**Background**

Pumping stations, wash plants and docks need 208/120 V from a 600 V supply. Their air is wet, dusty and corrosive, and soon ruins open transformers. They need a floor-standing, encapsulated three-phase isolating transformer in its own enclosure, with a wiring compartment that the site's electrician can open.

**Goals**

- 45 kVA continuous at 60 Hz, 600 V delta to 208Y/120 V, within 0.5% of ratio at no load. Supply taps at ±2.5% and ±5%.
- Outdoor use in air up to 40 °C, hosed down (Type 4X, IP66).
- No outer surface rises more than 65 K, and no cable terminal more than 50 K.
- 10 kV impulse level. Supply spikes must not pass to the load through the capacitance between the windings.
- One person changes taps from the front with hand tools. With conduits fitted, the door opens to 90° and can be taken off.

**Constraints**

- About 300 a year.
- At most 600 deep, 820 wide and 650 mm high, and 450 kg.
- Four M10 floor anchors, 500 mm apart front to back and 400 mm across, in reach once the unit stands in place.
- Supply from the right through a trade size 1 1/4 hub (hole 44 mm), load to the left through a 2 1/2 hub (hole 75.4 mm).
- Copper cables rated 90 °C: 2 AWG supply, 4/0 load. The 4/0 cable needs 178 mm of bending room.
- Hoisted by a two-leg sling, legs at 60° or steeper, shackle pins up to 25 mm. It must hang within 5° of level.
- The site's breakers clear a bolted fault within 0.1 s.
- The maker is a medium-sized transformer builder with machining, sheet-metal, welding, moulding, winding, core-cutting and finishing shops, and the usual suppliers of castings, forgings, extrusions, rubber and electrical hardware.

---

Sizes are in mm. Depth is measured from the back wall and height from the floor.

**What the brief comes down to**

- Secondary current is 45,000/(√3 × 208) = 125 A. Each delta coil carries 15,000/600 = 25 A.
- A hose-tight case has no vents, so all heat leaves through the walls. Losses are estimated at 420 W. Over 1.6 m² of wall that is about 260 W/m².
- Each lifting point is sized for an upright share of 2000 N, or 408 kg in all. At 60° its sling leg pulls 2000/sin 60° = 2309 N.

**Layout and heat**

1. **The wiring compartment goes in front of the coils.** Core and cover need a case 450 high. A compartment below, as deep as the present 142, plus 49 for lifting eyes makes 641. That leaves 9 of the permitted 650 for feet. In front, the case is 450 deep, 660 wide and 450 high, on feet 80 high.

2. **The case is also the mould.** Sand-filled epoxy is poured round core and coils with the case on its back, so the open front is the filling mouth. A block cast separately and slid in would leave an air gap. Only 2 mm of air adds 260 × 0.002/0.028 = 19 K. The price is that the potted part can't be repaired.

3. **A foamed layer shields the terminals.** The resin ends at 282, which leaves 11 over the coil fronts and 10 over their bands. Then come 30 of foamed epoxy. Slim primary leads, 9 x 2, bring little heat to their lugs. The compartment is painted inside, because bright steel would throw the terminals' heat back.

**Core and coils**

4. **Three-leg core of 0.23 grain-oriented strip.** Legs are 85 x 150. At 5 V a turn and 95.5% stacking, flux density is 5/(4.44 × 60 × 0.085 × 0.150 × 0.955) = 1.54 T. Joints are mitred and lapped.

5. **Copper windings, run cool.** The secondary is 24 turns of 210 x 0.7 foil: 125/147 = 0.85 A/mm². The primary is 7.5 x 3.75 strip: 25/28 = 0.9 A/mm². Aluminium of equal loss needs about 1.6 times the section. At the same height that adds some 21 to each coil side, or 126 across three coils, and 731 over all becomes 857, against 820 allowed. A taller coil would be slimmer, but makes core and case larger.

6. **The primary lies outside, where its taps are in reach.** Taps at 114, 117, 120, 123 and 126 turns give steps of 2.5%. At each one the strip is drawn out in a hairpin loop, so no joint is made on the coil.

7. **An earthed foil turn lies between the windings**, with 1.5 of aramid on each side. Film in its overlap keeps it from being a shorted turn.

**Terminals that stay tight and let the cable bend**

8. **The secondary lugs lean 45° toward the load entry.** The lug nearest the entry then has its mouth 211 above the ground, with the floor sheet at 82: (211 − 82)/cos 45° = 182 of bending room. Hanging straight down it would have 118, against 178 asked.

9. **Current joints are metal to metal.** The bolts of the line, neutral and earth lugs go in from the front, into nuts clinched in the copper, with conical washers under their heads. No insulating board lies in these joints. Seven insulators, with their feet in the resin, take the fitter's pull.

10. **The main earth paths are sized by the fault.** At the secondary's fault of about 8 kA the core strap, 20 x 1.5, carries 267 A/mm² clear of its holes and warms by about 45 K in 0.1 s. The removable neutral link has 50 mm² between its bolt holes, against 33.6 in the code for 4/0 cable. The shield tails, 20 x 1, and the core's earth strip, 25 x 0.8, have 20 mm² each. At 8000/20 = 400 A/mm² they warm by about 130 K, to some 255 °C. A tail of 14 x 0.5 would carry 8000/7 = 1143 A/mm² and a strip of 20 x 0.4 8000/8 = 1000 A/mm², and both would melt. Each tail laps its foil by 60, so that (60 + 20 + 60) × 0.2 = 28 mm² of foil feeds it. A lap of 20 would leave 12 mm², at 667 A/mm², and take the foil past 600 °C. The door's 10 mm² bond wire falls short, since it too passes 600 °C. It needs 16 mm²: at 500 A/mm² that reaches about 275 °C, which silicone stands for so short a time. The stiffer wire and its larger rings have to be led anew, so that it bends freely through the door's swing.

**Shell, door and hoisting**

11. **316 stainless sheet, 2 thick, TIG welded.** Paint on mild steel would chip at door edges and anchors, and rust would follow. One sheet makes both sides and the back. Wrap, floor and cap are painted outside all the same, to shed heat; where that paint chips, nothing rusts.

12. **Six clamps outside the seal.** Bolts through the 13 gasket flange would leave (13 − 6.6)/2 = 3.2 beside each hole, too little to seal. Instead, clips hook over lips on the door: two each on top, at the right and under the floor. The sponge gasket is squeezed from 6 to 4.

13. **Lift-off hinges on the left.** With the door at 90°, the nearest screw head is about 52 from the load hub's axis, so a hub 100 across clears. One pin enters 8 before the other, so the door finds them in turn.

14. **Lifting lugs at 149 from the back**, close to the estimated centre of mass at 159. Perforated angles welded behind them key the resin to the walls and lead its weight up to the lugs.

**Making 300 a year**

Beyond the turret punch's emboss tool and a curling tool for the hinge knuckles, no forming dies pay at this volume.

- Case wrap: turret punched, because it has dimples as well as holes, then folded.
- Other stainless sheet, yoke clamps and copper leads: laser cut, and folded where the shape asks it. Copper that touches winding film is deburred.
- Boards, wedges and flat barriers: routed from GPO-3 glass-polyester, since a burnt edge would track.
- Core strip: sheared and stacked. Coils: wound layer on layer, then varnished with the core.
- Gasket: cut in one frame on a steel-rule die, so it has no joint to leak.
- Bought: cable lugs, insulators, hole seals, clinch nuts, weld studs, ring terminals and fasteners.

**Order of assembly**

1. Weld the case with its feet, lugs, posts, hinge leaves, anchors and rails. Passivate it, then paint the compartment and the outside of wrap, floor and cap, with hub seats, earthing faces, threads and hinge pins masked.
2. Wind the coils with their bars and leads already brazed to foil and strip. Braze on the tap leads in a jig.
3. Stack the lower yoke and legs, lower and wedge the coils, lace in the upper yoke and clamp it.
4. Braze the star point and terminal straps, then varnish and bake.
5. Fit boards, insulators, lugs and jumpers. Test ratio and polarity while faults can still be mended.
6. Lay the case on its back, lower the assembly in, and connect the earths. Pour and cure the resin, then the foam.
7. Fit the hole seals, hang and bond the door, and close the clamps.

**Check against the brief**

Not yet in the model that follows: a door stay, a thicker door bond and higher holes in the lifting lugs. All three hold up its release, and so do the rises of surfaces and terminals, which have to be worked out anew.

- Rating and taps: 120 turns to 24 give exactly 600:120 V a coil, where 0.5% of error is allowed, and 3 turns in 120 give exact 2.5% steps. Met by count. The full-load heat run is to be done.
- Size: 530 x 731 x 579 over feet, clamps and lugs, against 600 x 820 x 650. Met.
- Mass: estimated at 354 kg. A sum of the pieces comes nearer 397, with the foam counted as solid. Both are below 450; to be weighed. The lifting points are sized for 408, only 3% above the higher estimate, and must be worked out anew if it weighs more.
- Surface rise of 65 K: missed until it is worked out anew. With bare walls and only resin under the yoke, the floor would reach an estimated 74 K, and back wall and cap up to 65, with no margin and no sun counted. So a flat barrier, 10 thick, lies between lower yoke and floor, and wrap, floor and cap are painted light grey outside, since bare stainless radiates poorly. The rises that remain, with warm ground under the floor and sun on the cap, have to be worked out and tested.
- Terminal rise of 50 K: estimated at 50 with bare walls and only resin under the yoke, with no margin. The floor barrier turns some heat forward and the paint sheds some, so the rise has to be worked out anew and tested. The tap studs, which take only the jumpers, are estimated at 71 on the same footing. Cable rated 75 °C will not do.
- IP66 and Type 4X: to be tested. The sill is the weak place, since it bows between its clamps. An estimated 25 to 30% of gasket squeeze remains.
- 10 kV impulse and spike screening: to be tested.
- Door: 185° with hole seals in. With a load hub up to 100 across it reaches 90° and lifts off once its bond wire is undone. Met up to that size; a larger hub stops it sooner, so the buyer has to be asked how wide the hub is. It has no stay, and wind could slam it on the electrician's hands: it needs one that holds it at 90° and unhooks for lifting off. Where that hooks and stows, clear of seal, clamps and live parts, and what wind it must hold, have to be worked out.
- Tap change: three jumpers, from the front, with hand tools. For the two short jumpers the farthest tap is 254 from its line bolt, and each spans 236 + 2 × 20.5 = 277 with its rings. The long one has 218 + 20.5 = 238.5 beyond its first tie, where the farthest tap needs 139. Met. The tap studs are soldered to their leads and can't be replaced from the front.
- Anchors: four holes 12.7 on 500 x 400, each centred at least 19 from case and shut door. A socket about 24 across, let down from above, needs 12. Met.
- Conduits and 4/0 bending room: holes of 44 and 75.4, and 182 of room, 4 more than asked. Met. The cable of the right-hand lug must be eased a few millimetres forward, over the head of the neutral link's bolt.
- Shackles: holes of 27 take the 25 pins, but such a pin lies only 21 above the cap, and the shackle's own eye, about 50 across, needs 25. Missed: the lugs' holes must sit higher, and their bending under the slanting sling be worked out anew.
- Hanging within 5°: 10 off centre, about 245 below the eyes, gives 2.3°. To be tested.
- Fault: impedance is low, about 1.55%, so a secondary fault draws 125/0.0155 = 8.1 kA. The load's breakers must be rated for it. A fault from primary to earth is fed by the site's supply instead: its fault level has to be asked of the buyer, and the earth paths checked against it.
- Two clamps sit out of sight under the floor. That is the price of holding the sill. One left slack could let water in, so the nameplate must tell the electrician to close all six.

design.py (build123d, millimetres) builds the pieces and their assembly, and ends with product, the parts list, where each made piece names the folder of its shop programs. Its other words: bodies: what moves as one, the first standing still; joins: how the copies of a body hold; joints: a tree, each at 0 in the pose drawn; after: joints that move first; holds_by: the pair that keeps a setting, or hand, or load; lifts_off: kept on by its weight, or free to be pulled out; stops: copies that meet at the end of a range; order: each copy with the way it comes from, and how far; show: about six seconds of the product at work; stands: false if it is held, hung or bolted down; mounted: what a wall, door or bench holds; comes_out: pulls right out; along: threaded on before the wire is fixed; in_place: wound, tied or threaded where it sits; yearly: how many are made in a year; spec: the ratings, loads, sizes and flows of such a product; turn: leaves its place by turning; tools: tool points with their payload; harnesses: wires and cables with their ends, holds and runs, cut to length. Part 1 of 3:

FILE: design.py
"""Encapsulated three-phase dry-type transformer, 45 kVA, 600 V delta to 208Y/120 V, in a stainless case."""
from collections import namedtuple
from functools import cache
from math import cos, radians, sin, tan

from build123d import *


# x runs from the back wall to the door, z from the ground; the hinges are on the -y side.

# Ratings
PHASE_VA, HZ, VOLTS_A_TURN = 15000, 60, 5
PRIMARY_VOLTS, SECONDARY_VOLTS = 600, 120  # across a coil

# Case
SHEET = 2
BEND_R = 2
BEND = SHEET + BEND_R
CASE_D, CASE_W, CASE_H = 450, 660, 450
FLANGE, SILL = 13, 8  # gasket flange, turned out round the mouth, and its narrower part below
HINGE_LAND, EDGE_L, EDGE_TURN = 4, 6.5, 45  # beside the hinges its edge is turned back, so that the gasket meets a round
CAP_LIP = 13
WELD_GAP = 0.25
FOOT_H, FOOT_T, FOOT_R = 80, 5, 7
FOOT_X, FOOT_L, FOOT_SPAN = CASE_D / 2, 530, 450  # the span is over the toes
FOOT_TOE, FOOT_SEAT, FOOT_SEAT_L, FOOT_NOSE, FOOT_KNEE = 55, 45, 410, 25, 48  # the channel's flanges, and its web at the ends
FOOT_HOLE, FOOT_PITCH_X, FOOT_PITCH_Y = 12.7, 500, 400  # for M10 floor anchors, clear of case and door
FOOT_Y = FOOT_SPAN / 2 - FOOT_TOE
SIDE_Y = CASE_W / 2
INNER_Y = SIDE_Y - SHEET
FLOOR_Z = FOOT_H + SHEET
MID_Z = FOOT_H + CASE_H / 2
TOP_Z = FOOT_H + CASE_H
DIMPLE_X, DIMPLE_Z, DIMPLE_D, DIMPLE_H = 40, 122, 31, 5  # the emboss tool gives the cone a flat floor
PIN_D = 12
PIN_L, PIN_HOLE = 40, 12.2
Entry = namedtuple("Entry", "side x z trade hole seal")  # for a conduit hub; a hole seal shuts it until that is fitted
LOAD_ENTRY = Entry(side=-1, x=364, z=179, trade="2 1/2", hole=75.4, seal=89)  # NEMA 250 hole for trade size 2 1/2
SUPPLY_ENTRY = Entry(side=1, x=385, z=148, trade="1 1/4", hole=44, seal=57)  # NEMA 250 hole for trade size 1 1/4
ENTRIES = (LOAD_ENTRY, SUPPLY_ENTRY)
SEAL_T, SEAL_PLAY, SEAL_CUP_H, SEAL_STUD_L = 1.2, 0.5, 8, 22
SEAL_GASKET_T, SEAL_GASKET_GAP = 1.5, 1.2  # drawn free; the wing nut squeezes it by 20%
LIFT_X, LIFT_W, LIFT_T, LIFT_HOLE = 149, 51, 5, 27
LIFT_BELOW, LIFT_EYE, LIFT_ABOVE = 35, 20, 49  # from the knee, which is level with the cap
LIFT_LEAN, LIFT_BEND_R, LIFT_R, LIFT_FOOT_R = 10, 7, 8, 4
LIFT_PAD_W, LIFT_PAD_H = 63, 27
LIFT_NEWTONS = 2000  # half the weight
LABEL_X, LABEL_Z, LABEL_W, LABEL_H, LABEL_T = 332, 104, 108, 37, 0.2
ANCHOR_T, ANCHOR_R, ANCHOR_L, ANCHOR_LEG = 3, 4, 436, 35  # a rib behind each lifting lug
ANCHOR_X = LIFT_X + ANCHOR_T / 2
ANCHOR_HOLES, ANCHOR_HOLE, ANCHOR_PITCH = 7, 12, 50
WALL_LEG = 25  # welded leg of anchors and rails

# Door
GASKET_T, GASKET_GAP, GASKET_W, GASKET_R = 6, 4, 20, 4  # drawn free; the shut door squeezes it by a third
DOOR_PLAY, HINGE_ROOM = 2, 2  # round the gasket flange, and more where the hinge leaves pass it
MOUTH_W, MOUTH_H = CASE_W + 2 * FLANGE, CASE_H + FLANGE + SILL
DOOR_X, DOOR_Y, DOOR_Z = CASE_D + GASKET_GAP + SHEET, -HINGE_ROOM / 2, FOOT_H - SILL + MOUTH_H / 2
DOOR_W, DOOR_H = MOUTH_W + 2 * (DOOR_PLAY + SHEET) + HINGE_ROOM, MOUTH_H + 2 * (DOOR_PLAY + SHEET)
DOOR_DEPTH, DOOR_HINGE_DEPTH, DOOR_CORNER_R = 18, 30, 8
DOOR_EAR_DEPTH = 13  # the corners' ears end short of the lips' bends
LIP_L, LIP_LEAN, LIP_CHAMFER = 10.5, 10, 5  # gutter lip on top and on the clamp side
SILL_LIP_W = 560  # the lip for the lower clamps ends short of the corners
LIP_X = DOOR_X - DOOR_DEPTH + SHEET / 2 + LIP_L * sin(radians(LIP_LEAN)) + SHEET / 2 * cos(radians(LIP_LEAN))
PLATE_W, PLATE_H, PLATE_T, PLATE_Z = 150, 100, 0.5, 430  # nameplate

# Lift-off hinges
HINGE_ZS = (181, 418)
LEAF_T, LEAF_H, LEAF_L, KNUCKLE_BORE, KNUCKLE_CURL = 2.5, 48, 20, 5.2, 290
KNUCKLE_R = KNUCKLE_BORE / 2 + LEAF_T
HINGE_X, HINGE_Y = 426, DOOR_Y - DOOR_W / 2 + SHEET + KNUCKLE_R
HINGE_SCREW_X, HINGE_SCREW_PITCH = 437, 28
HINGE_PIN_D, HINGE_PIN_L, HINGE_TIP_D, HINGE_TIP_L = 5, 88, 1.5, 7
HINGE_PIN_DROPS = (0, 8)  # the upper pin is set lower, so that the door finds one pin at a time
THRUST_BORE, THRUST_D, THRUST_T = 5.3, 9, 1  # ISO 7092
DOOR_SWING = 185  # until its deep flange meets the load's entry

# Door clamps
CLAMP_PITCH, CLAMP_BOLT_L = 238, 30
CLAMP_X = 419  # the post's seat
CLAMP_OUT = 40
POST_T, POST_W, POST_LEG, POST_R = 2.5, 38, 17, 6
POST_END = 9  # the edge distance that its clinch nut needs
CLIP_W, CLIP_END, CLIP_TAB, CLIP_WEB, CLIP_HOOK = 34, 7, 9, 8, 20  # the last four from the bolt's axis; a socket passes the web
CLIP_NOTCH, CLIP_HEEL, CLIP_SLANT = 5, 15, 30  # hook and tab are cut back at opposite ends
CLIP_HOLE = 7.5  # so wide that the clip can't cock and lock on its bolt
CLIP_RANGE, CLIP_FLOAT = (-6, 133), 4  # its swing from the door's side to the post, and its way along the bolt when that is slackened by four turns
CLIP_HANG = 35  # where a slackened clip on the side hangs by its weight; those on top lie past centre on their posts
SILL_CLIP_HANG = 130  # likewise for the two clamps under the floor, which hold the door's lower edge

# Core
LAMINATION_T, PACKETS, CORE_LAP = 0.23, 15, 10  # EN 10107 grade M85-23P, at 1.54 T
LEG_W, STACK, WINDOW_W, WINDOW_H = 85, 150, 105, 240
LEG_PITCH = LEG_W + WINDOW_W
CORE_W, CORE_H = 2 * LEG_PITCH + LEG_W, WINDOW_H + 2 * LEG_W
ANGLE_T, ANGLE_R, ANGLE_H, ANGLE_TOE, ANGLE_L = 6, 8, 70, 50, 560  # yoke clamps
YOKE_STUD_Y, YOKE_STUD_UP, YOKE_STUD_L = 262, 53, 190
SLING_HOLE, SLING_OUT, SLING_Y = 12, 34, 130  # for the shackles that lower core and coils into the case, between the tie bridges
TIE_OUT, TIE_L, TIE_TIP = 34, 430, 1
LINER_T, LINER_H = 1, 80  # insulation between yoke and clamp
STRIP_W, STRIP_T, STRIP_TUCK, STRIP_Y = 25, 0.8, 40, 180  # the core's one earth, toward the yoke's end, where the clamps squeeze hardest
STRIP_IN = STACK / PACKETS  # behind the first packet
EARTH_BOLT_L = 10
SPACER_W, SPACER_T, SPACER_Y, SPACER_PITCH = 40, 10, 160, 400
BACK_BARRIER_L, BACK_BARRIER_W, BACK_BARRIER_T = 520, 280, 10
ROOF_BARRIER_L, ROOF_BARRIER_W, ROOF_BARRIER_T = 460, 125, 6
FLOOR_BARRIER_L, FLOOR_BARRIER_W, FLOOR_BARRIER_T = 380, 150, 10  # fits between the yoke blocks
HEEL_X = STACK / 2 + LINER_T  # of a yoke clamp, from the core's middle
CORE_X = SHEET + SPACER_T + ANGLE_TOE + HEEL_X
LOWER_CLAMP_Z, UPPER_CLAMP_Z = MID_Z - CORE_H / 2, MID_Z + CORE_H / 2
YOKE_BLOCK_L, YOKE_BLOCK_H, YOKE_BLOCK_NOSE, YOKE_BLOCK_Y = 2 * (HEEL_X + ANGLE_TOE), LOWER_CLAMP_Z - FLOOR_Z, 12, 202

# Coils
PAD_T, END_MARGIN = 6, 8
TUBE_H = WINDOW_H - 2 * PAD_T
WINDING_H = TUBE_H - 2 * END_MARGIN
WEDGE_T, WEDGE_W, WEDGE_NOSE, WEDGE_ANGLE = 2, 60, 1.4, 30
FORMER_T, FORMER_R = 2, 4
SECONDARY_T, SECONDARY_TURNS, SECONDARY_FOIL = 19.5, 24, (210, 0.7)
BARRIER_T, SHIELD_T, SHIELD_FOIL = 1.5, 0.5, (210, 0.2)
PRIMARY_T, PRIMARY_STRIP, TURN_PITCH, LAYER_TURNS = 21, (7.5, 3.75), 7.8, 26  # five layers; the first and the last run upward
TAPS, TAP_TURNS, NOMINAL_TURNS = 5, 3, PRIMARY_VOLTS // VOLTS_A_TURN  # 570 to 630 V in steps of 2.5%
PRIMARY_TURNS = NOMINAL_TURNS + TAPS // 2 * TAP_TURNS
BAND_T, BAND_H = 1, 19
PHASE_BARRIER_T, PHASE_BARRIER_W = 3, 180
BAR_W, BAR_T = 25, 3  # secondary bars
LEAD_W, LEAD_T = 9, 2  # primary leads; slim, so that they bring little heat to their lugs
LEAD_PAD_W, LEAD_PAD_T, LEAD_PAD_H = 25, 1, TUBE_H - END_MARGIN - TURN_PITCH
LOOP_L, LOOP_FREE = 48, 30  # a tap's loop, and its length between coil and joint
TAIL_W, TAIL_T, TAIL_LAP = 20, 1, 60  # shield tails, which pass between the secondary's bars, and their lap on the foil
LEAD_LAP, LEAD_ASIDE = 20, 27
# Where each layer begins, measured from the leg
SECONDARY_AT = WEDGE_T + FORMER_T
INNER_BARRIER_AT = SECONDARY_AT + SECONDARY_T
SHIELD_AT = INNER_BARRIER_AT + BARRIER_T
OUTER_BARRIER_AT = SHIELD_AT + SHIELD_T
PRIMARY_AT = OUTER_BARRIER_AT + BARRIER_T
BAND_AT = PRIMARY_AT + PRIMARY_T
# The leads that are wound in make each coil bulge toward the door
SHIELD_BULGE = 2 * BAR_T
PRIMARY_BULGE = SHIELD_BULGE + TAIL_T + LEAD_T + LEAD_PAD_T
PRIMARY_BORE_X = STACK / 2 + PRIMARY_AT + PRIMARY_BULGE
COIL_FRONT_X = CORE_X + STACK / 2 + BAND_AT + PRIMARY_BULGE
TAIL_X = STACK / 2 + OUTER_BARRIER_AT + SHIELD_BULGE + TAIL_T / 2
TAIL_BOLT_X = HEEL_X + 40
RESIN_X, HEAT_BARRIER_T = 282, 30

# Wiring compartment
BOARD_X, BOARD_T, BOARD_L = 325, 6, 632
BOARD_FRONT_X = BOARD_X + BOARD_T
SECONDARY_BOARD_Z, TAP_BOARD_Z, PRIMARY_BOARD_Z = (217, 253), (260, 414), (429, 483)
RAIL_LEG, RAIL_L, RAIL_BOLT_Y = 35, 260, 306
RAIL_BOLT_ZS = (235, 303, 387, 455)
RAIL_HOLE, TAP_HOLE, INSULATOR_HOLE, NUT_HOLE = 8, 8, 12, {6: 14, 8: 16}  # in the boards; they take up the scatter of the welded rails and of the coils
INSULATOR_H, INSULATOR_D, INSULATOR_END, INSULATOR_GRIP, INSULATOR_THREAD_L, INSULATOR_BOLT_L = 50, 50, 40, 20, 17.5, 25
RAIL_Z = (RAIL_BOLT_ZS[0] + RAIL_BOLT_ZS[-1]) / 2
START_Z, FINISH_Z, PRIMARY_LEAD_Z = 180, 123, 488  # undersides of the runs toward the door
FINISH_X = 305  # the end of a finish bar, in the heat barrier
TERMINAL_W, TERMINAL_T, TERMINAL_GUSSET = 40, 2, 15  # the straps that rise from there to the secondary's lugs
TERMINAL_Z = FINISH_Z + BAR_T + TERMINAL_T / 2
TAPING_T, TAPING_Z, TAPING_H = 1, 134, 64
EAR_ASIDE, EAR_EDGE = 40, 15  # each terminal is bolted down by an ear beside its lug
NEUTRAL_X, NEUTRAL_Y, NEUTRAL_Z = 265, LEG_PITCH / 2 + LEAD_ASIDE, 134  # the star point lies low, so that the torch keeps clear of the coils
JUMPER_BELOW, FLAG_EDGE, FLAG_R = 24, 10, 3
TAP_Z = MID_Z + (NOMINAL_TURNS % LAYER_TURNS - LAYER_TURNS / 2) * TURN_PITCH
TAP_PITCH = TAP_TURNS * TURN_PITCH
TAP_ASIDE, TAP_W = 22, 13
JUMPER_L, JUMPER_BOW = 236, 30  # reaches the furthest tap
TAP_TO_TIE, TIE_TO_TIE, TIE_TO_LINE = 218, 141, 66  # free lengths of the long jumper
BOND_LS = (90, 335, 45)  # free lengths from tie to tie
BOND_LOOP = (410, -235, 160)
LINK_T, LINK_Z, LINK_HEEL_Y, LINK_KNEE_Y, LINK_HOLE = 2, 145, 145, 160, 10  # the neutral's bond
TIE_HOLE, TIE_HOLE_PITCH, TIE_YS, JUMPER_Z, JUMPER_Y = 5, 12, (-140, 0, 140), 400, 262
RING_T = 2
Ring = namedtuple("Ring", "mm2 stud palm length neck tube bore barrel")  # tube terminals
SMALL_RING = Ring(mm2=10, stud=6, palm=11, length=26, neck=1.5, tube=6.8, bore=4.8, barrel=9)
LARGE_RING = SMALL_RING._replace(stud=8, palm=12.5, length=27)
Lug = namedtuple("Lug", "awg width tang tang_t barrel height bore bore_z rib bolt screw screw_l")
SMALL_LUG = Lug(awg="14 to 2", width=16, tang=18, tang_t=4, barrel=16, height=21, bore=8.4, bore_z=9, rib=1.5, bolt=6, screw=8, screw_l=16)
LARGE_LUG = Lug(awg="6 to 4/0", width=25, tang=25, tang_t=6, barrel=22, height=34, bore=14.5, bore_z=14, rib=1.8, bolt=8, screw=14, screw_l=25)
LUG_R, LUG_LEAD_IN, RIB_T, RIB_PLAY = 0.5, 0.5, 3.5, 0.5
SECONDARY_LUG_Z, PRIMARY_LUG_Z = sum(SECONDARY_BOARD_Z) / 2, 469
LUG_SLANT = 45  # the secondary's lugs lean toward their entry, so that the stiff cables need only half a bend
BOARD_BOLT_L, TAP_STUD_L, TERMINAL_BOLT_L = 16, 25, {6: 16, 8: 20}  # the last by thread size
EARTH_X, EARTH_Z, EARTH_STUD_L, EARTH_PAD_W, EARTH_PAD_T = 412, 116, 16, 25, 5
EARTH_BAR_X, EARTH_BAR_Y, EARTH_BAR_Z = 385, INNER_Y - EARTH_PAD_T, 102  # the foot of its stud
EARTH_FACE_X, EARTH_TAIL_Y, EARTH_TAIL_IN, EARTH_LUG_YS, EARTH_BOND_Y = 360, 170, 12, (222, 249, 276), 192
STRAP_W, STRAP_T, STRAP_END, STRAP_SEAT, STRAP_OFF = 20, 1.5, 10, 25, 15
STRAP_DROP = 14  # from the clamp's web down to its stud, under the load's entry
BOND_Y, BOND_Z, BOND_STUD_L = -295, 380, 16
BRIDGE_X, BRIDGE_Y, BRIDGE_Z = 375, -262, 315  # tie bridges of the door bond, on the floor and on the door
SUPPLY_BRIDGE_X, SUPPLY_BRIDGE_ZS, SUPPLY_BRIDGE_YS = 390, (270, 400), (210, 20)  # those of the supply's cables, on the wall and under the roof
BRIDGE_L, BRIDGE_W, BRIDGE_H = 24, 10, 8  # low enough for yoke clamps and boards to pass

# Fasteners by thread size
CLEARANCE = {6: 6.6, 8: 9, 10: 11}
STUD_HOLE = 9.5  # clears an ISO 13918 M8 stud's flange
PITCH = {6: 1, 8: 1.25, 10: 1.5, 14: 2}
ACROSS_FLATS = {6: 10, 8: 13, 10: 16}
HEAD_H = {6: 4, 8: 5.3, 10: 6.4}  # ISO 4017
NUT_H = {6: 5.2, 8: 6.8, 10: 8.4}  # ISO 4032
WASHER = {6: (6.4, 12, 1.6), 8: (8.4, 16, 1.6), 10: (10.5, 20, 2)}  # ISO 7089
SPRING_WASHER = {6: (6.1, 11.8, 1.6), 8: (8.1, 14.8, 2)}  # DIN 127 B
CONICAL_WASHER = {6: (6.4, 14, 1.5), 8: (8.4, 18, 2), 10: (10.5, 23, 2.5)}  # DIN 6796, pressed flat
CONTACT_BORE, CONTACT_D, CONTACT_T = 6.1, 12, 1.4  # narrow conical washer NF E 25-511 Z M6, pressed flat
THIN_NUT_H = 5  # ISO 4035 M10
TAP_DRILL = {6: 5, 10: 8.5}
TAP_RUN_OUT = 1.6  # pitches
WASHER_T, SPRING_T, CONICAL_T = ({m: t for m, (_, _, t) in sizes.items()} for sizes in (WASHER, SPRING_WASHER, CONICAL_WASHER))
STUD_FLANGE, STUD_FLANGE_T, STUD_NECK = {6: 7.5, 8: 9}, 1, 2  # ISO 13918
Clinch = namedtuple("Clinch", "hole shank d height")
CLINCH = {6: Clinch(8.7, 0.9, 11, 4), 8: Clinch(10.5, 1.4, 12.7, 5.5)}
BUTTON_FLANGE, BUTTON_FLANGE_T, BUTTON_D, BUTTON_CROWN, BUTTON_H, BUTTON_R = 13.6, 1.2, 10.2, 5, 3.3, 5.6  # ISO 7380-2 M6
BUTTON_KEY, BUTTON_KEY_DEPTH, BUTTON_L = 4, 2.1, 10
WING_SPAN, WING_H, WING_T, WING_R, WING_BOSS, WING_NOSE, WING_BOSS_H = 30, 15.6, 2.4, 4, 12, 9.6, 7.8  # DIN 315 M6
TIP_CHAMFER = 0.6

ABOVE = (Align.CENTER, Align.CENTER, Align.MIN)
BELOW = (Align.CENTER, Align.CENTER, Align.MAX)
SIDES = (-1, 1)
LIFT_PLANE = Plane(Pos(0, 0, LIFT_T / 2) * Rot(-LIFT_LEAN, 0, 0))  # the middle of a lug's leaning part


def folded(points, t=SHEET, r=BEND_R):
    """The section of a sheet t thick, bent at radius r, whose middle runs through points."""
    with BuildSketch() as section:
        with BuildLine():
            FilletPolyline(*points, radius=r + t / 2)
        trace(line_width=t)
    return section.sketch


def patch(u0, u1, v0, v1):
    """A rectangle between its edges."""
    with BuildSketch() as outline:
        with Locations(((u0 + u1) / 2, (v0 + v1) / 2)):
            Rectangle(abs(u1 - u0), abs(v1 - v0))
    return outline.sketch


def discs(places, d):
    """Circles of one diameter."""
    with BuildSketch() as outline:
        with Locations(*places):
            Circle(d / 2)
    return outline.sketch


def side_wall(side, x, z):
    """A plane on the outside of a side wall, facing inward, in the case's coordinates."""
    return Plane((x, side * SIDE_Y, z - FOOT_H), z_dir=(0, -side, 0))


# ---- Case: the origin is the middle of the back wall's lower edge

def make_case_wrap():
    mouth, wall, root = CASE_D - SHEET / 2, SIDE_Y - SHEET / 2, SIDE_Y + BEND_R
    turn = radians(EDGE_TURN)
    knee = root + HINGE_LAND + (BEND_R + SHEET / 2) * tan(turn / 2)
    with BuildPart() as wrap:
        half = folded([(SHEET / 2, 0), (SHEET / 2, wall), (mouth, wall), (mouth, root + SHEET)])
        extrude(Plane.XY.offset(SHEET) * half, CASE_H - SHEET - BEND, dir=(0, 0, 1))
        mirror(about=Plane.XZ)
        # the back rises between the cap's bends
        extrude(Plane.YZ * patch(BEND - SIDE_Y, SIDE_Y - BEND, CASE_H - BEND, CASE_H - SHEET), SHEET)
        # the flanges run on to close the corners of the gasket land
        hinge_flange = folded([(mouth, -root), (mouth, -knee), (mouth - EDGE_L * sin(turn), -knee - EDGE_L * cos(turn))])
        for flange in (hinge_flange, patch(CASE_D - SHEET, CASE_D, root, SIDE_Y + FLANGE)):
            extrude(Plane.XY.offset(-SILL) * flange, MOUTH_H, dir=(0, 0, 1))
        for side in SIDES:
            dimple = side_wall(side, DIMPLE_X, DIMPLE_Z)
            with Locations(dimple.offset(SHEET)):
                Cone(DIMPLE_D / 2, DIMPLE_D / 2 - DIMPLE_H, DIMPLE_H, align=ABOVE)
            with Locations(dimple):
                Cone(DIMPLE_D / 2, DIMPLE_D / 2 - DIMPLE_H, DIMPLE_H, align=ABOVE, mode=Mode.SUBTRACT)
                Cylinder(PIN_HOLE / 2, DIMPLE_H + SHEET, align=ABOVE, mode=Mode.SUBTRACT)
        for entry in ENTRIES:
            with Locations(side_wall(entry.side, entry.x, entry.z)):
                Hole(entry.hole / 2, SHEET)
    return wrap.part


def make_case_floor():
    mouth, ear = CASE_D - SHEET / 2, SIDE_Y + BEND_R - WELD_GAP
    with BuildPart() as floor:
        extrude(Plane.XZ * folded([(0, SHEET / 2), (mouth, SHEET / 2), (mouth, -SILL)]), ear, both=True)
        # only the sill keeps its ears, which meet the side flanges
        for side in SIDES:
            extrude(Plane.XY.offset(SHEET) * patch(0, CASE_D, side * SIDE_Y, side * ear), -BEND, mode=Mode.SUBTRACT)
        fillet(floor.edges().filter_by(Axis.Z).group_by(Axis.X)[0], BEND)
    return floor.part


def make_top_cap():
    mouth, roof, hem = CASE_D - SHEET / 2, CASE_H - SHEET / 2, CASE_H - CAP_LIP
    lip, ear = SIDE_Y + SHEET / 2, SIDE_Y + BEND_R - WELD_GAP
    with BuildPart() as cap:
        extrude(Plane.YZ * folded([(-lip, hem), (-lip, roof), (lip, roof), (lip, hem)]), CASE_D - BEND, dir=(1, 0, 0))
        extrude(Plane.XZ * folded([(0, roof), (mouth, roof), (mouth, CASE_H + FLANGE)]), SIDE_Y - BEND_R, both=True)
        extrude(Plane.YZ.offset(CASE_D) * patch(-ear, ear, CASE_H + BEND_R, CASE_H + FLANGE), -SHEET)
    return cap.part


def make_foot():
    """A channel that opens outward; its ends are cut back, so that the anchors are in reach and the door swings over them."""
    web, high = FOOT_T / 2, FOOT_H - FOOT_T / 2
    with BuildPart() as foot:
        extrude(Plane.YZ * folded([(FOOT_TOE, web), (web, web), (web, high), (FOOT_SEAT, high)], FOOT_T, FOOT_R), FOOT_L / 2, both=True)
        with BuildSketch(Plane.XZ):
            Polygon((FOOT_L / 2, FOOT_NOSE), (FOOT_L / 2, FOOT_H), (FOOT_SEAT_L / 2, FOOT_H), (FOOT_SEAT_L / 2, FOOT_KNEE), align=None)
            mirror(about=Plane.YZ)
        extrude(amount=FOOT_TOE, both=True, mode=Mode.SUBTRACT)
        with Locations(*[(end * FOOT_PITCH_X / 2, FOOT_PITCH_Y / 2 - FOOT_Y) for end in SIDES]):
            Hole(FOOT_HOLE / 2)
    return foot.part


def make_lifting_lug():
    """The origin is behind the knee, on the cap's lip; the eye leans in toward the sling."""
    knee, tip = LIFT_PLANE.origin, LIFT_PLANE.from_local_coords((0, LIFT_ABOVE))
    with BuildPart() as lug:
        section = folded([(-LIFT_BELOW, knee.Z), (knee.Y, knee.Z), (tip.Y, tip.Z)], LIFT_T, LIFT_BEND_R)
        extrude(Plane.YZ * section, LIFT_W / 2, both=True)
        for end, radius in ((-1, LIFT_R), (0, LIFT_FOOT_R)):
            fillet(lug.faces().sort_by(Axis.Y)[end].edges().sort_by(SortBy.LENGTH)[:2], radius)
        with Locations(LIFT_PLANE * Pos(0, LIFT_EYE)):
            Hole(LIFT_HOLE / 2)
    return lug.part


def make_lug_pad():
    """Levels the wall with the cap's lip under a lifting lug."""
    with BuildPart() as pad:
        # its rim lies where the lug's weld bead covers it
        with BuildSketch() as outline:
            Rectangle(LIFT_PAD_W, LIFT_PAD_H, align=(Align.CENTER, Align.MAX))
            fillet(outline.vertices().group_by(Axis.Y)[0], LIFT_R)
        extrude(amount=SHEET)
    return pad.part


def make_anchor_pin():
    with BuildPart() as pin:
        Cylinder(PIN_D / 2, PIN_L, align=BELOW)
    return pin.part


def wall_angle(leg, length, holes, d, t=SHEET, r=BEND_R):
    """An angle whose heel lies on the wall at the origin; the free leg stands along -y and faces the door."""
    with BuildPart() as angle:
        extrude(folded([(-WALL_LEG, -t / 2), (-t / 2, -t / 2), (-t / 2, -leg)], t, r), length / 2, both=True)
        extrude(Plane.YZ * discs(holes, d), -t, mode=Mode.SUBTRACT)
    return angle.part


def make_block_anchor():
    """Keys the resin to the wall, leads its weight up to the lifting lug, and backs the wall against the sling's inward pull."""
    holes = [(ANCHOR_HOLE - ANCHOR_LEG, (k - (ANCHOR_HOLES - 1) / 2) * ANCHOR_PITCH) for k in range(ANCHOR_HOLES)]
    return wall_angle(ANCHOR_LEG, ANCHOR_L, holes, ANCHOR_HOLE, ANCHOR_T, ANCHOR_R)


def make_board_rail():
    return wall_angle(RAIL_LEG, RAIL_L, [(RAIL_BOLT_Y - INNER_Y, z - RAIL_Z) for z in RAIL_BOLT_ZS], CLINCH[6].hole)


def make_earth_pad():
    """Carries an earth stud."""
    with BuildPart() as pad:
        with BuildSketch():
            RectangleRounded(EARTH_PAD_W, EARTH_PAD_W, FLAG_R)
        extrude(amount=EARTH_PAD_T)
    return pad.part


def make_tie_bridge():
    """Stands on its legs; the wire lies along its back, and the tie passes under it."""
    leg, back = (BRIDGE_L - SHEET) / 2, BRIDGE_H - SHEET / 2
    with BuildPart() as bridge:
        extrude(Plane.XZ * folded([(-leg, 0), (-leg, back), (leg, back), (leg, 0)]), BRIDGE_W / 2, both=True)
    return bridge.part


def make_label():
    with BuildPart() as label:
        Box(LABEL_W, LABEL_H, LABEL_T, align=ABOVE)
    return label.part


# ---- Door, hinges and clamps

def make_door():
    """The origin is the middle of the outer face."""
    face, back = -SHEET / 2, SHEET / 2 - DOOR_DEPTH
    y, z = (DOOR_W - SHEET) / 2, (DOOR_H - SHEET) / 2
    tip, rise = back + LIP_L * sin(radians(LIP_LEAN)), LIP_L * cos(radians(LIP_LEAN))
    ear_x, ear_y = -DOOR_EAR_DEPTH, DOOR_W / 2 - SHEET - WELD_GAP
    with BuildPart() as door:
        extrude(folded([(-DOOR_DEPTH, -y), (face, -y), (face, y), (back, y), (tip, y + rise)]), DOOR_H / 2 - BEND, both=True)
        chamfer(door.faces().sort_by(Axis.Y)[-1].edges().sort_by(SortBy.LENGTH)[:2], LIP_CHAMFER)
        extrude(Plane.XZ * folded([(ear_x, -z), (face, -z), (face, z), (back, z), (tip, z + rise)]), DOOR_W / 2 - BEND, both=True)
        # the lower lip makes up for the narrow sill, so that the same clamps fit it
        extrude(Plane.XZ * folded([(ear_x, -z), (back, -z), (tip, SILL - FLANGE - z - rise)]), SILL_LIP_W / 2, both=True)
        chamfer(door.faces().sort_by(Axis.Z)[0].edges().sort_by(SortBy.LENGTH)[:2], LIP_CHAMFER)
        # the deep flange that covers the hinges
        with BuildSketch(Plane.XZ.offset(DOOR_W / 2 - SHEET)) as flange:
            add(patch(-DOOR_HINGE_DEPTH, -BEND, -DOOR_H / 2, DOOR_H / 2))
            fillet(flange.vertices().group_by(Axis.X)[0], DOOR_CORNER_R)
        extrude(amount=SHEET)
        screws = [(HINGE_SCREW_X - DOOR_X, at - DOOR_Z) for at in HINGE_SCREW_ZS]
        extrude(Plane.XZ.offset(DOOR_W / 2) * discs(screws, CLEARANCE[6]), -SHEET, mode=Mode.SUBTRACT)
        # the flanges meet at the corners, which are welded shut; the seams are left off
        extrude(patch(ear_x, -BEND, DOOR_W / 2 - SHEET, DOOR_W / 2), DOOR_H / 2, both=True)
        for end in SIDES:
            extrude(Plane.XY.offset(end * z) * patch(ear_x, -BEND, -ear_y, ear_y), SHEET / 2, both=True)
    return door.part


def make_gasket():
    with BuildPart() as gasket:
        with BuildSketch():
            RectangleRounded(MOUTH_W, MOUTH_H, GASKET_R)
            RectangleRounded(MOUTH_W - 2 * GASKET_W, MOUTH_H - 2 * GASKET_W, GASKET_R, mode=Mode.SUBTRACT)
        extrude(amount=GASKET_T)
    return gasket.part


def make_nameplate():
    with BuildPart() as plate:
        with BuildSketch():
            RectangleRounded(PLATE_W, PLATE_H, BEND)
        extrude(amount=PLATE_T)
    return plate.part


def hinge_leaf(length, screws=()):
    """A leaf along +x with a curled knuckle round the z axis."""
    middle = KNUCKLE_R - LEAF_T / 2
    with BuildPart() as leaf:
        extrude(patch(0, length, -KNUCKLE_R, -KNUCKLE_BORE / 2), LEAF_H)
        revolve(Plane.YZ * patch(-KNUCKLE_R, -KNUCKLE_BORE / 2, 0, LEAF_H), -Axis.Z, KNUCKLE_CURL)
        if screws:
            extrude(Plane.XZ.offset(middle) * discs(screws, CLINCH[6].hole), LEAF_T / 2, both=True, mode=Mode.SUBTRACT)
    return leaf.part


def make_door_leaf():
    return hinge_leaf(LEAF_L, LEAF_SCREWS)


def make_case_leaf():
    return hinge_leaf(-HINGE_Y - SIDE_Y)


def make_hinge_pin():
    with BuildPart() as pin:
        with BuildSketch(Plane.XZ):
            Polygon((0, 0), (HINGE_PIN_D / 2, 0), (HINGE_PIN_D / 2, HINGE_PIN_L - HINGE_TIP_L), (HINGE_TIP_D / 2, HINGE_PIN_L), (0, HINGE_PIN_L), align=None)
        revolve(axis=Axis.Z)
    return pin.part


def make_clamp_post():
    """The origin is on the bolt's axis, at the clip's seat; y points away from the wall."""
    web, leg = -POST_T / 2, (POST_W - POST_T) / 2
    with BuildPart() as post:
        section = folded([(web, -POST_W / 2), (web, leg), (POST_LEG - POST_T, leg)], POST_T, POST_T)
        extrude(Plane.XZ.offset(CLAMP_OUT) * section, CLAMP_OUT + POST_END, dir=(0, 1, 0))
        fillet(post.edges().filter_by(Axis.Z).group_by(Axis.X)[-1].sort_by(Axis.Y)[-1], POST_R)
        extrude(Plane.YZ * discs([(0, 0)], CLINCH[6].hole), -POST_T, mode=Mode.SUBTRACT)
    return post.part


def make_clamp_clip():
    """Hooks over the door's lip; the bolt stands near one end, where the hook is cut back, so that a slackened clip hangs clear of the lip."""
    web, hook = -CLIP_WEB - SHEET / 2, LIP_X - CLAMP_X + SHEET / 2
    root, notch, far, slant = -CLIP_WEB - BEND, CLIP_END - CLIP_NOTCH, CLIP_END - CLIP_W, tan(radians(CLIP_SLANT))
    with BuildPart() as clip:
        section = folded([(SHEET / 2, CLIP_TAB), (SHEET / 2, web), (hook, web), (hook, -CLIP_HOOK)])
        extrude(Plane.XY.offset(CLIP_END) * section, CLIP_W, dir=(0, 0, -1))
        with BuildSketch(Plane.YZ.offset(hook)):
            Polygon((0, CLIP_END), (-CLIP_HOOK, CLIP_END), (-CLIP_HOOK, notch - (CLIP_HOOK + root) / slant), (root, notch), (0, notch), align=None)
        extrude(amount=BEND, both=True, mode=Mode.SUBTRACT)
        with BuildSketch(Plane.YZ):
            Polygon((CLIP_TAB, far), (CLIP_TAB, CLIP_END - CLIP_HEEL), (CLIP_TAB - (CLIP_W - CLIP_HEEL) * slant, far), align=None)
            Circle(CLIP_HOLE / 2)
        extrude(amount=SHEET, mode=Mode.SUBTRACT)
    return clip.part


# ---- Core: mitred strips that lap at the joints; the lap changes sides with each packet, not every few sheets

def core_stack(halves, middle):
    """Packets of two outlines in turn; each outline is given up to the plane in the middle."""
    packet = STACK / PACKETS
    with BuildPart() as stack:
        for k in range(PACKETS):
            with BuildSketch(Plane.YZ.offset(k * packet - STACK / 2)):
                Polygon(*halves[k % 2], align=None)
            extrude(amount=packet)
        mirror(about=middle)
    return stack.part


def make_yoke():
    end, window, half = CORE_W / 2, CORE_W / 2 - LEG_W, LEG_W / 2
    long = [(0, -half), (end, -half), (end, CORE_LAP - half), (window + CORE_LAP, half), (half, half), (0, 0)]
    short = [(0, -half), (end - CORE_LAP, -half), (window - CORE_LAP, half), (half + CORE_LAP, half), (0, -CORE_LAP)]
    with BuildPart() as yoke:
        add(core_stack([long, short], Plane.XZ))
        # no sheet is cut for the earth strip: those of the upper yoke part round it and pinch it, which is drawn as a slit
        slit = patch(-STRIP_Y - STRIP_W / 2, STRIP_W / 2 - STRIP_Y, -half, STRIP_TUCK - half)
        extrude(Plane.YZ.offset(STACK / 2 - STRIP_IN) * slit, STRIP_T, mode=Mode.SUBTRACT)
    return yoke.part


def make_outer_leg():
    end, window, half = CORE_H / 2, WINDOW_H / 2, LEG_W / 2
    short = [(-half, 0), (half, 0), (half, end - CORE_LAP), (-half, window - CORE_LAP)]
    long = [(-half, 0), (half, 0), (half, end), (half - CORE_LAP, end), (-half, window + CORE_LAP)]
    return core_stack([short, long], Plane.XY)


def make_centre_leg():
    half, ends = LEG_W / 2, (WINDOW_H / 2, WINDOW_H / 2 + CORE_LAP)
    return core_stack([[(-half, 0), (half, 0), (half, end), (0, end + half), (-half, end)] for end in ends], Plane.XY)


def yoke_clamp(way, web_taps, toe_holes):
    """An angle with its heel at the origin; the web rises (way 1) or hangs (way -1) against the yoke."""
    middle = ANGLE_T / 2
    with BuildPart() as clamp:
        section = folded([(middle, way * ANGLE_H), (middle, way * middle), (ANGLE_TOE, way * middle)], ANGLE_T, ANGLE_R)
        extrude(Plane.XZ * section, ANGLE_L / 2, both=True)
        extrude(Plane.YZ * discs([(side * YOKE_STUD_Y, way * YOKE_STUD_UP) for side in SIDES], CLEARANCE[10]), ANGLE_T, mode=Mode.SUBTRACT)
        if web_taps:
            extrude(Plane.YZ * discs(web_taps, 6), ANGLE_T, mode=Mode.SUBTRACT)  # M6
        for places, d in [*toe_holes, (SLING_HOLES, SLING_HOLE)]:
            extrude(discs(places, d), way * ANGLE_T, mode=Mode.SUBTRACT)
    return clamp.part


def make_lower_clamp():
    return yoke_clamp(1, [STRAP_TAP], [(TIE_HOLES, 10), (TAIL_TAPS, 6)])  # M10 for the tie rods, M6 for the shield tails


def make_upper_clamp():
    return yoke_clamp(-1, [], [(TIE_HOLES, CLEARANCE[10]), ([STRIP_TAP], 6)])  # M6 for the earth strip


def make_yoke_liner():
    with BuildPart() as liner:
        Box(CORE_W, LINER_H, LINER_T, align=ABOVE)
    return liner.part


def make_earth_strip():
    """Its tongue is laid between two bared sheets as the yoke is laced in, and the clamps squeeze it there; the origin is the clamp's heel."""
    tongue, flag = STRIP_T / 2 - STRIP_IN - LINER_T, STRIP_T / 2
    with BuildPart() as strip:
        section = folded([(tongue, -STRIP_TUCK), (tongue, flag), (TIE_OUT + FLAG_EDGE, flag)], STRIP_T, STRIP_T / 2)
        extrude(Plane.XZ * section, STRIP_W / 2, both=True)
        fillet(strip.edges().filter_by(Axis.Z).group_by(Axis.X)[-1] + strip.edges().filter_by(Axis.X).group_by(Axis.Z)[0], FLAG_R)
        extrude(discs([(TIE_OUT, 0)], CLEARANCE[6]), STRIP_T, mode=Mode.SUBTRACT)
    return strip.part


def slab(x, y, z):
    with BuildPart() as block:
        Box(x, y, z)
    return block.part


def make_spacer():
    return slab(SPACER_W, SPACER_W, SPACER_T)


def make_back_barrier():
    """Lies on the back wall behind the coils, and turns part of their heat aside to the wall's cooler rim."""
    return slab(BACK_BARRIER_L, BACK_BARRIER_W, BACK_BARRIER_T)


def make_roof_barrier():
    """Lies on the upper yoke, and does the same for the cap."""
    return slab(ROOF_BARRIER_L, ROOF_BARRIER_W, ROOF_BARRIER_T)


def make_floor_barrier():
    """Hangs under the lower yoke, and does the same for the floor."""
    return slab(FLOOR_BARRIER_L, FLOOR_BARRIER_W, FLOOR_BARRIER_T)


def make_yoke_block():
    """A skid under an outer leg and both clamps; it guides the core into the case, and carries its weight until the resin does."""
    with BuildPart() as block:
        Box(YOKE_BLOCK_L, YOKE_BLOCK_H, SPACER_T)
        chamfer(block.edges().filter_by(Axis.Z).group_by(Axis.Y)[0], YOKE_BLOCK_NOSE)
    return block.part


def make_coil_pad():
    return slab(STACK, WINDOW_W - WEDGE_T, PAD_T)


def make_coil_wedge():
    """Driven nose first between leg and former."""
    end, half, ramp = TUBE_H / 2, WEDGE_T / 2, WEDGE_NOSE / tan(radians(WEDGE_ANGLE))
    with BuildPart() as wedge:
        with BuildSketch(Plane.YZ):
            Polygon((-end, -half), (end, -half), (end, half), (ramp - end, half), (-end, half - WEDGE_NOSE), align=None)
        extrude(amount=WEDGE_W / 2, both=True)
    return wedge.part


def make_phase_barrier():
    return slab(PHASE_BARRIER_W, TUBE_H, PHASE_BARRIER_T)


# ---- Coils: the origin is the middle of the leg

def coil_outline(out, bulge):
    """A turn at the distance out from the leg, which stands off by bulge over the leads at the front."""
    with BuildSketch() as outline:
        with Locations((bulge / 2, 0)):
            RectangleRounded(STACK + 2 * out + bulge, LEG_W + 2 * out, FORMER_R + out - WEDGE_T)
    return outline.sketch


def coil_layer(start, build, bulge, height):
    with BuildPart() as layer:
        with BuildSketch():
            add(coil_outline(start + build, bulge))
            add(coil_outline(start, bulge), mode=Mode.SUBTRACT)
        extrude(amount=height / 2, both=True)
    return layer.part


def make_coil_former():
    return coil_layer(WEDGE_T, FORMER_T, 0, TUBE_H)


def make_secondary_winding():
    return coil_layer(SECONDARY_AT, SECONDARY_T, BAR_T, WINDING_H)


def make_secondary_end_ring():
    return coil_layer(SECONDARY_AT, SECONDARY_T, BAR_T, END_MARGIN)


def make_inner_barrier():
    return coil_layer(INNER_BARRIER_AT, BARRIER_T, SHIELD_BULGE, TUBE_H)


def make_shield():
    """One turn of foil; film in its overlap keeps the turn open."""
    return coil_layer(SHIELD_AT, SHIELD_T, SHIELD_BULGE, WINDING_H)  # foil and film as one closed ring


def make_outer_barrier():
    return coil_layer(OUTER_BARRIER_AT, BARRIER_T, SHIELD_BULGE + TAIL_T, TUBE_H)


def make_primary_winding():
    """At each tap the strip is drawn out of the outer layer in a hairpin loop, so that no joint is made on the coil."""
    wide, thick = PRIMARY_STRIP
    with BuildPart() as winding:
        add(coil_layer(PRIMARY_AT, PRIMARY_T, PRIMARY_BULGE, WINDING_H))
        # the first turn's end lies on its lead
        with Locations((PRIMARY_BORE_X - LEAD_PAD_T / 2, 0, -WINDING_H / 2)):
            Box(LEAD_PAD_T, LEAD_W, wide, align=ABOVE)
        with BuildSketch(*[Plane.XY.offset(z - MID_Z) for z in TAP_ZS]):
            with Locations((PRIMARY_BORE_X + PRIMARY_T + LOOP_L, 0)):
                SlotOverall(LOOP_L + thick, 2 * thick, align=(Align.MAX, Align.CENTER))
        extrude(amount=wide / 2, both=True)
    return winding.part


def make_primary_end_ring():
    return coil_layer(PRIMARY_AT, PRIMARY_T, PRIMARY_BULGE, END_MARGIN)


def make_lead_pad():
    """Insulates the primary lead from the turns that are wound over it."""
    with BuildPart() as pad:
        Box(LEAD_PAD_W, LEAD_PAD_H, LEAD_PAD_T, align=ABOVE)
    return pad.part


def make_coil_band():
    return coil_layer(BAND_AT, BAND_T, PRIMARY_BULGE, BAND_H)


def make_start_bar():
    x, z, star = STACK / 2 + SECONDARY_AT + BAR_T / 2, START_Z + BAR_T / 2 - MID_Z, NEUTRAL_X - BAR_T / 2 - CORE_X
    with BuildPart() as bar:
        section = folded([(x, WINDING_H / 2), (x, z), (star, z), (star, NEUTRAL_Z - MID_Z)], BAR_T, BAR_T)
        extrude(Plane.XZ * section, BAR_W / 2, both=True)
    return bar.part


def make_finish_bar():
    """Leads straight down out of the coil and forward, so that barriers, shield and primary are wound past it."""
    x, z = STACK / 2 + INNER_BARRIER_AT + 1.5 * BAR_T, FINISH_Z + BAR_T / 2 - MID_Z
    with BuildPart() as bar:
        section = folded([(x, WINDING_H / 2), (x, z), (FINISH_X - CORE_X, z)], BAR_T, BAR_T)
        extrude(Plane.XZ * section, BAR_W / 2, both=True)
    return bar.part


def terminal_strap(foot, nut_zs):
    """Rises from the points of its foot through the compartment's air, which cools it, to a slanted edge for its lug's rib."""
    flag, half, end = BOARD_FRONT_X + TERMINAL_T / 2, TERMINAL_W / 2, -EAR_ASIDE - EAR_EDGE
    top, neck = LARGE_LUG.tang / 2 / cos(radians(LUG_SLANT)), -EAR_EDGE - TERMINAL_GUSSET
    back = Plane.YZ.offset(BOARD_FRONT_X)
    with BuildPart() as strap:
        section = folded([*foot, (flag, TERMINAL_Z), (flag, SECONDARY_LUG_Z + neck)], TERMINAL_T, TERMINAL_T)
        extrude(Plane.XZ * section, half, both=True)
        with BuildSketch(back) as head:
            with Locations((0, SECONDARY_LUG_Z)):
                Polygon((half, neck), (half, top - half * tan(radians(LUG_SLANT))), (0, top), (end, top), (end, -EAR_EDGE),
                        (-half - TERMINAL_GUSSET, -EAR_EDGE), (-half, neck), align=None)
            fillet(head.vertices().group_by(Axis.X)[0], FLAG_R)
        extrude(amount=TERMINAL_T)
        extrude(back * discs([(-EAR_ASIDE, SECONDARY_LUG_Z)], CLEARANCE[10]), TERMINAL_T, mode=Mode.SUBTRACT)
        extrude(back * discs([(0, z) for z in nut_zs], CLINCH[8].hole), TERMINAL_T, mode=Mode.SUBTRACT)
    return strap.part


def make_terminal_strap():
    """Laps the end of a finish bar."""
    return terminal_strap([(FINISH_X - LEAD_LAP, TERMINAL_Z)], [SECONDARY_LUG_Z])


def make_neutral_lead():
    """Laps the neutral bar; its second nut is for the link to the earth bar."""
    x = NEUTRAL_X + BAR_T + TERMINAL_T / 2
    return terminal_strap([(x, NEUTRAL_Z + BAR_W), (x, TERMINAL_Z)], [SECONDARY_LUG_Z, LINK_Z])


def make_strap_taping():
    """Covers a terminal strap where the load's cables pass it."""
    with BuildPart() as taping:
        with BuildSketch():
            RectangleRounded(TERMINAL_T + 2 * TAPING_T, TERMINAL_W + 2 * TAPING_T, TAPING_T)
            Rectangle(TERMINAL_T, TERMINAL_W, mode=Mode.SUBTRACT)
        extrude(amount=TAPING_H)
    return taping.part


def make_neutral_bar():
    with BuildPart() as bar:
        with Locations((-LEAD_ASIDE, BAR_W / 2)):
            Box(2 * LEG_PITCH + BAR_W, BAR_W, BAR_T, align=ABOVE)
    return bar.part


def make_neutral_link():
    """Bonds X0 to the earth bar with 50 mm2; NEC table 250.102(C)(1) asks 33.6 for 4/0 cable."""
    seat = BOARD_FRONT_X + TERMINAL_T
    near, far = seat + LINK_T / 2, EARTH_FACE_X + LINK_T / 2
    with BuildPart() as link:
        section = folded([(near, LINK_HEEL_Y), (near, LINK_KNEE_Y), (far, LINK_KNEE_Y), (far, EARTH_BOND_Y + BAR_W / 2)], LINK_T, LINK_T)
        extrude(Plane.XY.offset(EARTH_BAR_Z) * section, BAR_W / 2, both=True)
        fillet(link.edges().filter_by(Axis.X).group_by(Axis.Y)[-1], FLAG_R)
        with BuildSketch(Plane.YZ.offset(seat)) as arm:
            add(patch(NEUTRAL_Y - BAR_W / 2, NEUTRAL_Y + BAR_W / 2, EARTH_BAR_Z - BAR_W / 2, LINK_Z + BAR_W / 2))
            add(patch(NEUTRAL_Y, LINK_HEEL_Y, EARTH_BAR_Z - BAR_W / 2, EARTH_BAR_Z + BAR_W / 2))
            fillet(arm.vertices().sort_by(Axis.X)[:-2], FLAG_R)
        extrude(amount=LINK_T)
        for x, y, z in LINK_BOLTS:
            extrude(Plane.YZ.offset(x) * discs([(y, z)], LINK_HOLE), LINK_T, mode=Mode.SUBTRACT)
    return link.part


def make_primary_lead():
    """Rises under the winding from the first turn to the cooler resin under the cap, and comes down to a flag for lug and jumper.

    The flag ends above the coil, clear of the strip as it is wound; the lug's rib hooks over its edge."""
    x, z = PRIMARY_BORE_X - LEAD_PAD_T - LEAD_T / 2, PRIMARY_LEAD_Z + LEAD_T / 2 - MID_Z
    flag, half, end = BOARD_FRONT_X + LEAD_T / 2 - CORE_X, SMALL_LUG.tang / 2, EAR_ASIDE + EAR_EDGE
    lug, ear = PRIMARY_LUG_Z - MID_Z, PRIMARY_LUG_Z - JUMPER_BELOW - MID_Z
    back = Plane.YZ.offset(flag - LEAD_T / 2)
    with BuildPart() as lead:
        section = folded([(x, -WINDING_H / 2), (x, z), (flag, z), (flag, lug)], LEAD_T, LEAD_T)
        extrude(Plane.XZ * section, LEAD_W / 2, both=True)
        with BuildSketch(back) as outline:
            add(patch(-half, half, ear, lug + FLAG_EDGE))
            add(patch(-half, end, ear - EAR_EDGE, ear + EAR_EDGE))
            fillet(outline.vertices(), FLAG_R)
        extrude(amount=LEAD_T)
        extrude(back * discs([(EAR_ASIDE, ear)], CLEARANCE[10]), LEAD_T, mode=Mode.SUBTRACT)
        extrude(back * discs([(0, lug), (0, ear)], CLINCH[6].hole), LEAD_T, mode=Mode.SUBTRACT)
    return lead.part


def make_tap_lead():
    """Laps the side of a tap's loop at its tip; the origin is the loop's root."""
    flag, lap = BOARD_X - LEAD_T / 2 - COIL_FRONT_X, PRIMARY_STRIP[1] + LEAD_T / 2
    with BuildPart() as lead:
        extrude(folded([(LOOP_FREE, lap), (flag, lap), (flag, TAP_ASIDE + FLAG_EDGE)], LEAD_T, LEAD_T), TAP_W / 2, both=True)
        fillet(lead.edges().filter_by(Axis.X).group_by(Axis.Y)[-1], FLAG_R)
        extrude(Plane.YZ.offset(flag) * discs([(TAP_ASIDE, 0)], CLEARANCE[6]), LEAD_T, both=True, mode=Mode.SUBTRACT)
    return lead.part


def make_shield_tail():
    z = LOWER_CLAMP_Z + ANGLE_T + TAIL_T / 2 - MID_Z
    with BuildPart() as tail:
        section = folded([(TAIL_X, TAIL_LAP - WINDING_H / 2), (TAIL_X, z), (TAIL_BOLT_X + FLAG_EDGE, z)], TAIL_T, TAIL_T)
        extrude(Plane.XZ * section, TAIL_W / 2, both=True)
        fillet(tail.edges().filter_by(Axis.Z).group_by(Axis.X)[-1], FLAG_R)
        with Locations((TAIL_BOLT_X, 0, z)):
            Hole(CLEARANCE[6] / 2)
    return tail.part

def make_core_strap():
    """Stands off the wall up to its stud, so that the resin closes all round it; the origin is at its bolt on the lower clamp."""
    wall, stud, half = YOKE_STUD_Y - INNER_Y + EARTH_PAD_T + STRAP_T / 2, EARTH_X - CLAMP_FACE_X, STRAP_W / 2
    middle = [(0, 0), (STRAP_END, 0), (stud / 2, -STRAP_DROP), (stud + STRAP_END, -STRAP_DROP)]
    with BuildPart() as strap:
        section = folded([(STRAP_T / 2, STRAP_END), (STRAP_T / 2, wall + STRAP_OFF), (stud - STRAP_SEAT, wall), (stud + STRAP_END, wall)], STRAP_T)
        extrude(section, half + STRAP_DROP, both=True)
        with BuildSketch(Plane.XZ):
            Polygon(*[(x, z - half) for x, z in middle], *[(x, z + half) for x, z in reversed(middle)], align=None)
        extrude(amount=STRAP_T - wall, both=True, mode=Mode.INTERSECT)
        fillet(strap.edges().filter_by(Axis.Y).group_by(Axis.X)[-1] + strap.edges().filter_by(Axis.X).group_by(Axis.Y)[-1], FLAG_R)
        extrude(Plane.YZ * discs([(0, 0)], CLEARANCE[6]), STRAP_T, mode=Mode.SUBTRACT)
        extrude(Plane.XZ.offset(-wall) * discs([(stud, -STRAP_DROP)], STUD_HOLE), STRAP_T, both=True, mode=Mode.SUBTRACT)
    return strap.part


def make_earth_bar():
    """Takes the site's earth wires and the neutral's bond; the resin grips its tail. The origin is the foot of its stud."""
    face, wall, tail = EARTH_FACE_X - BAR_T / 2 - EARTH_BAR_X, -BAR_T / 2, EARTH_TAIL_Y - EARTH_BAR_Y
    holes = {6: [(y - EARTH_BAR_Y, z - EARTH_BAR_Z) for y, z in EARTH_LUGS], 8: [(EARTH_BOND_Y - EARTH_BAR_Y, 0)]}
    with BuildPart() as bar:
        section = folded([(BAR_W / 2, wall), (face, wall), (face, tail), (RESIN_X - EARTH_TAIL_IN - EARTH_BAR_X, tail)], BAR_T, BAR_T)
        extrude(section, BAR_W / 2, both=True)
        fillet(bar.edges().filter_by(Axis.Y).group_by(Axis.X)[-1], FLAG_R)
        extrude(Plane.XZ * discs([(0, 0)], STUD_HOLE), BAR_T, mode=Mode.SUBTRACT)
        for m, places in holes.items():
            extrude(Plane.YZ.offset(face) * discs(places, CLINCH[m].hole), BAR_T, both=True, mode=Mode.SUBTRACT)
    return bar.part


# ---- Terminals

def board(span, holes):
    """A board seen from the door, about its middle; holes are (y, z, diameter) in the product."""
    middle = sum(span) / 2
    fixing = [(side * RAIL_BOLT_Y, z, RAIL_HOLE) for side in SIDES for z in RAIL_BOLT_ZS if span[0] < z < span[1]]
    fixing += [(y, z, INSULATOR_HOLE) for y, z in INSULATORS if span[0] < z < span[1]]
    with BuildPart() as plate:
        with BuildSketch():
            RectangleRounded(BOARD_L, span[1] - span[0], BEND)
        extrude(amount=BOARD_T)
        for y, z, d in fixing + holes:
            with Locations((y, z - middle, BOARD_T)):
                Hole(d / 2)
    return plate.part


def make_primary_board():
    return board(PRIMARY_BOARD_Z, [(y, z, NUT_HOLE[6]) for y, z in H_BOLTS + JUMPER_BOLTS])


def make_tap_board():
    ties = [(y, JUMPER_Z + end * TIE_HOLE_PITCH / 2) for y in TIE_YS for end in SIDES]
    return board(TAP_BOARD_Z, [(y, z, TAP_HOLE) for y, z in TAP_STUDS] + [(y, z, TIE_HOLE) for y, z in ties])


def make_secondary_board():
    return board(SECONDARY_BOARD_Z, [(y, z, NUT_HOLE[8]) for y, z in X_BOLTS])


# ---- Standard parts

def lug_screw_at(lug):
    """Where the screw's axis crosses the cable's."""
    return Vector((lug.tang + lug.barrel) / 2, 0, lug.bore_z)
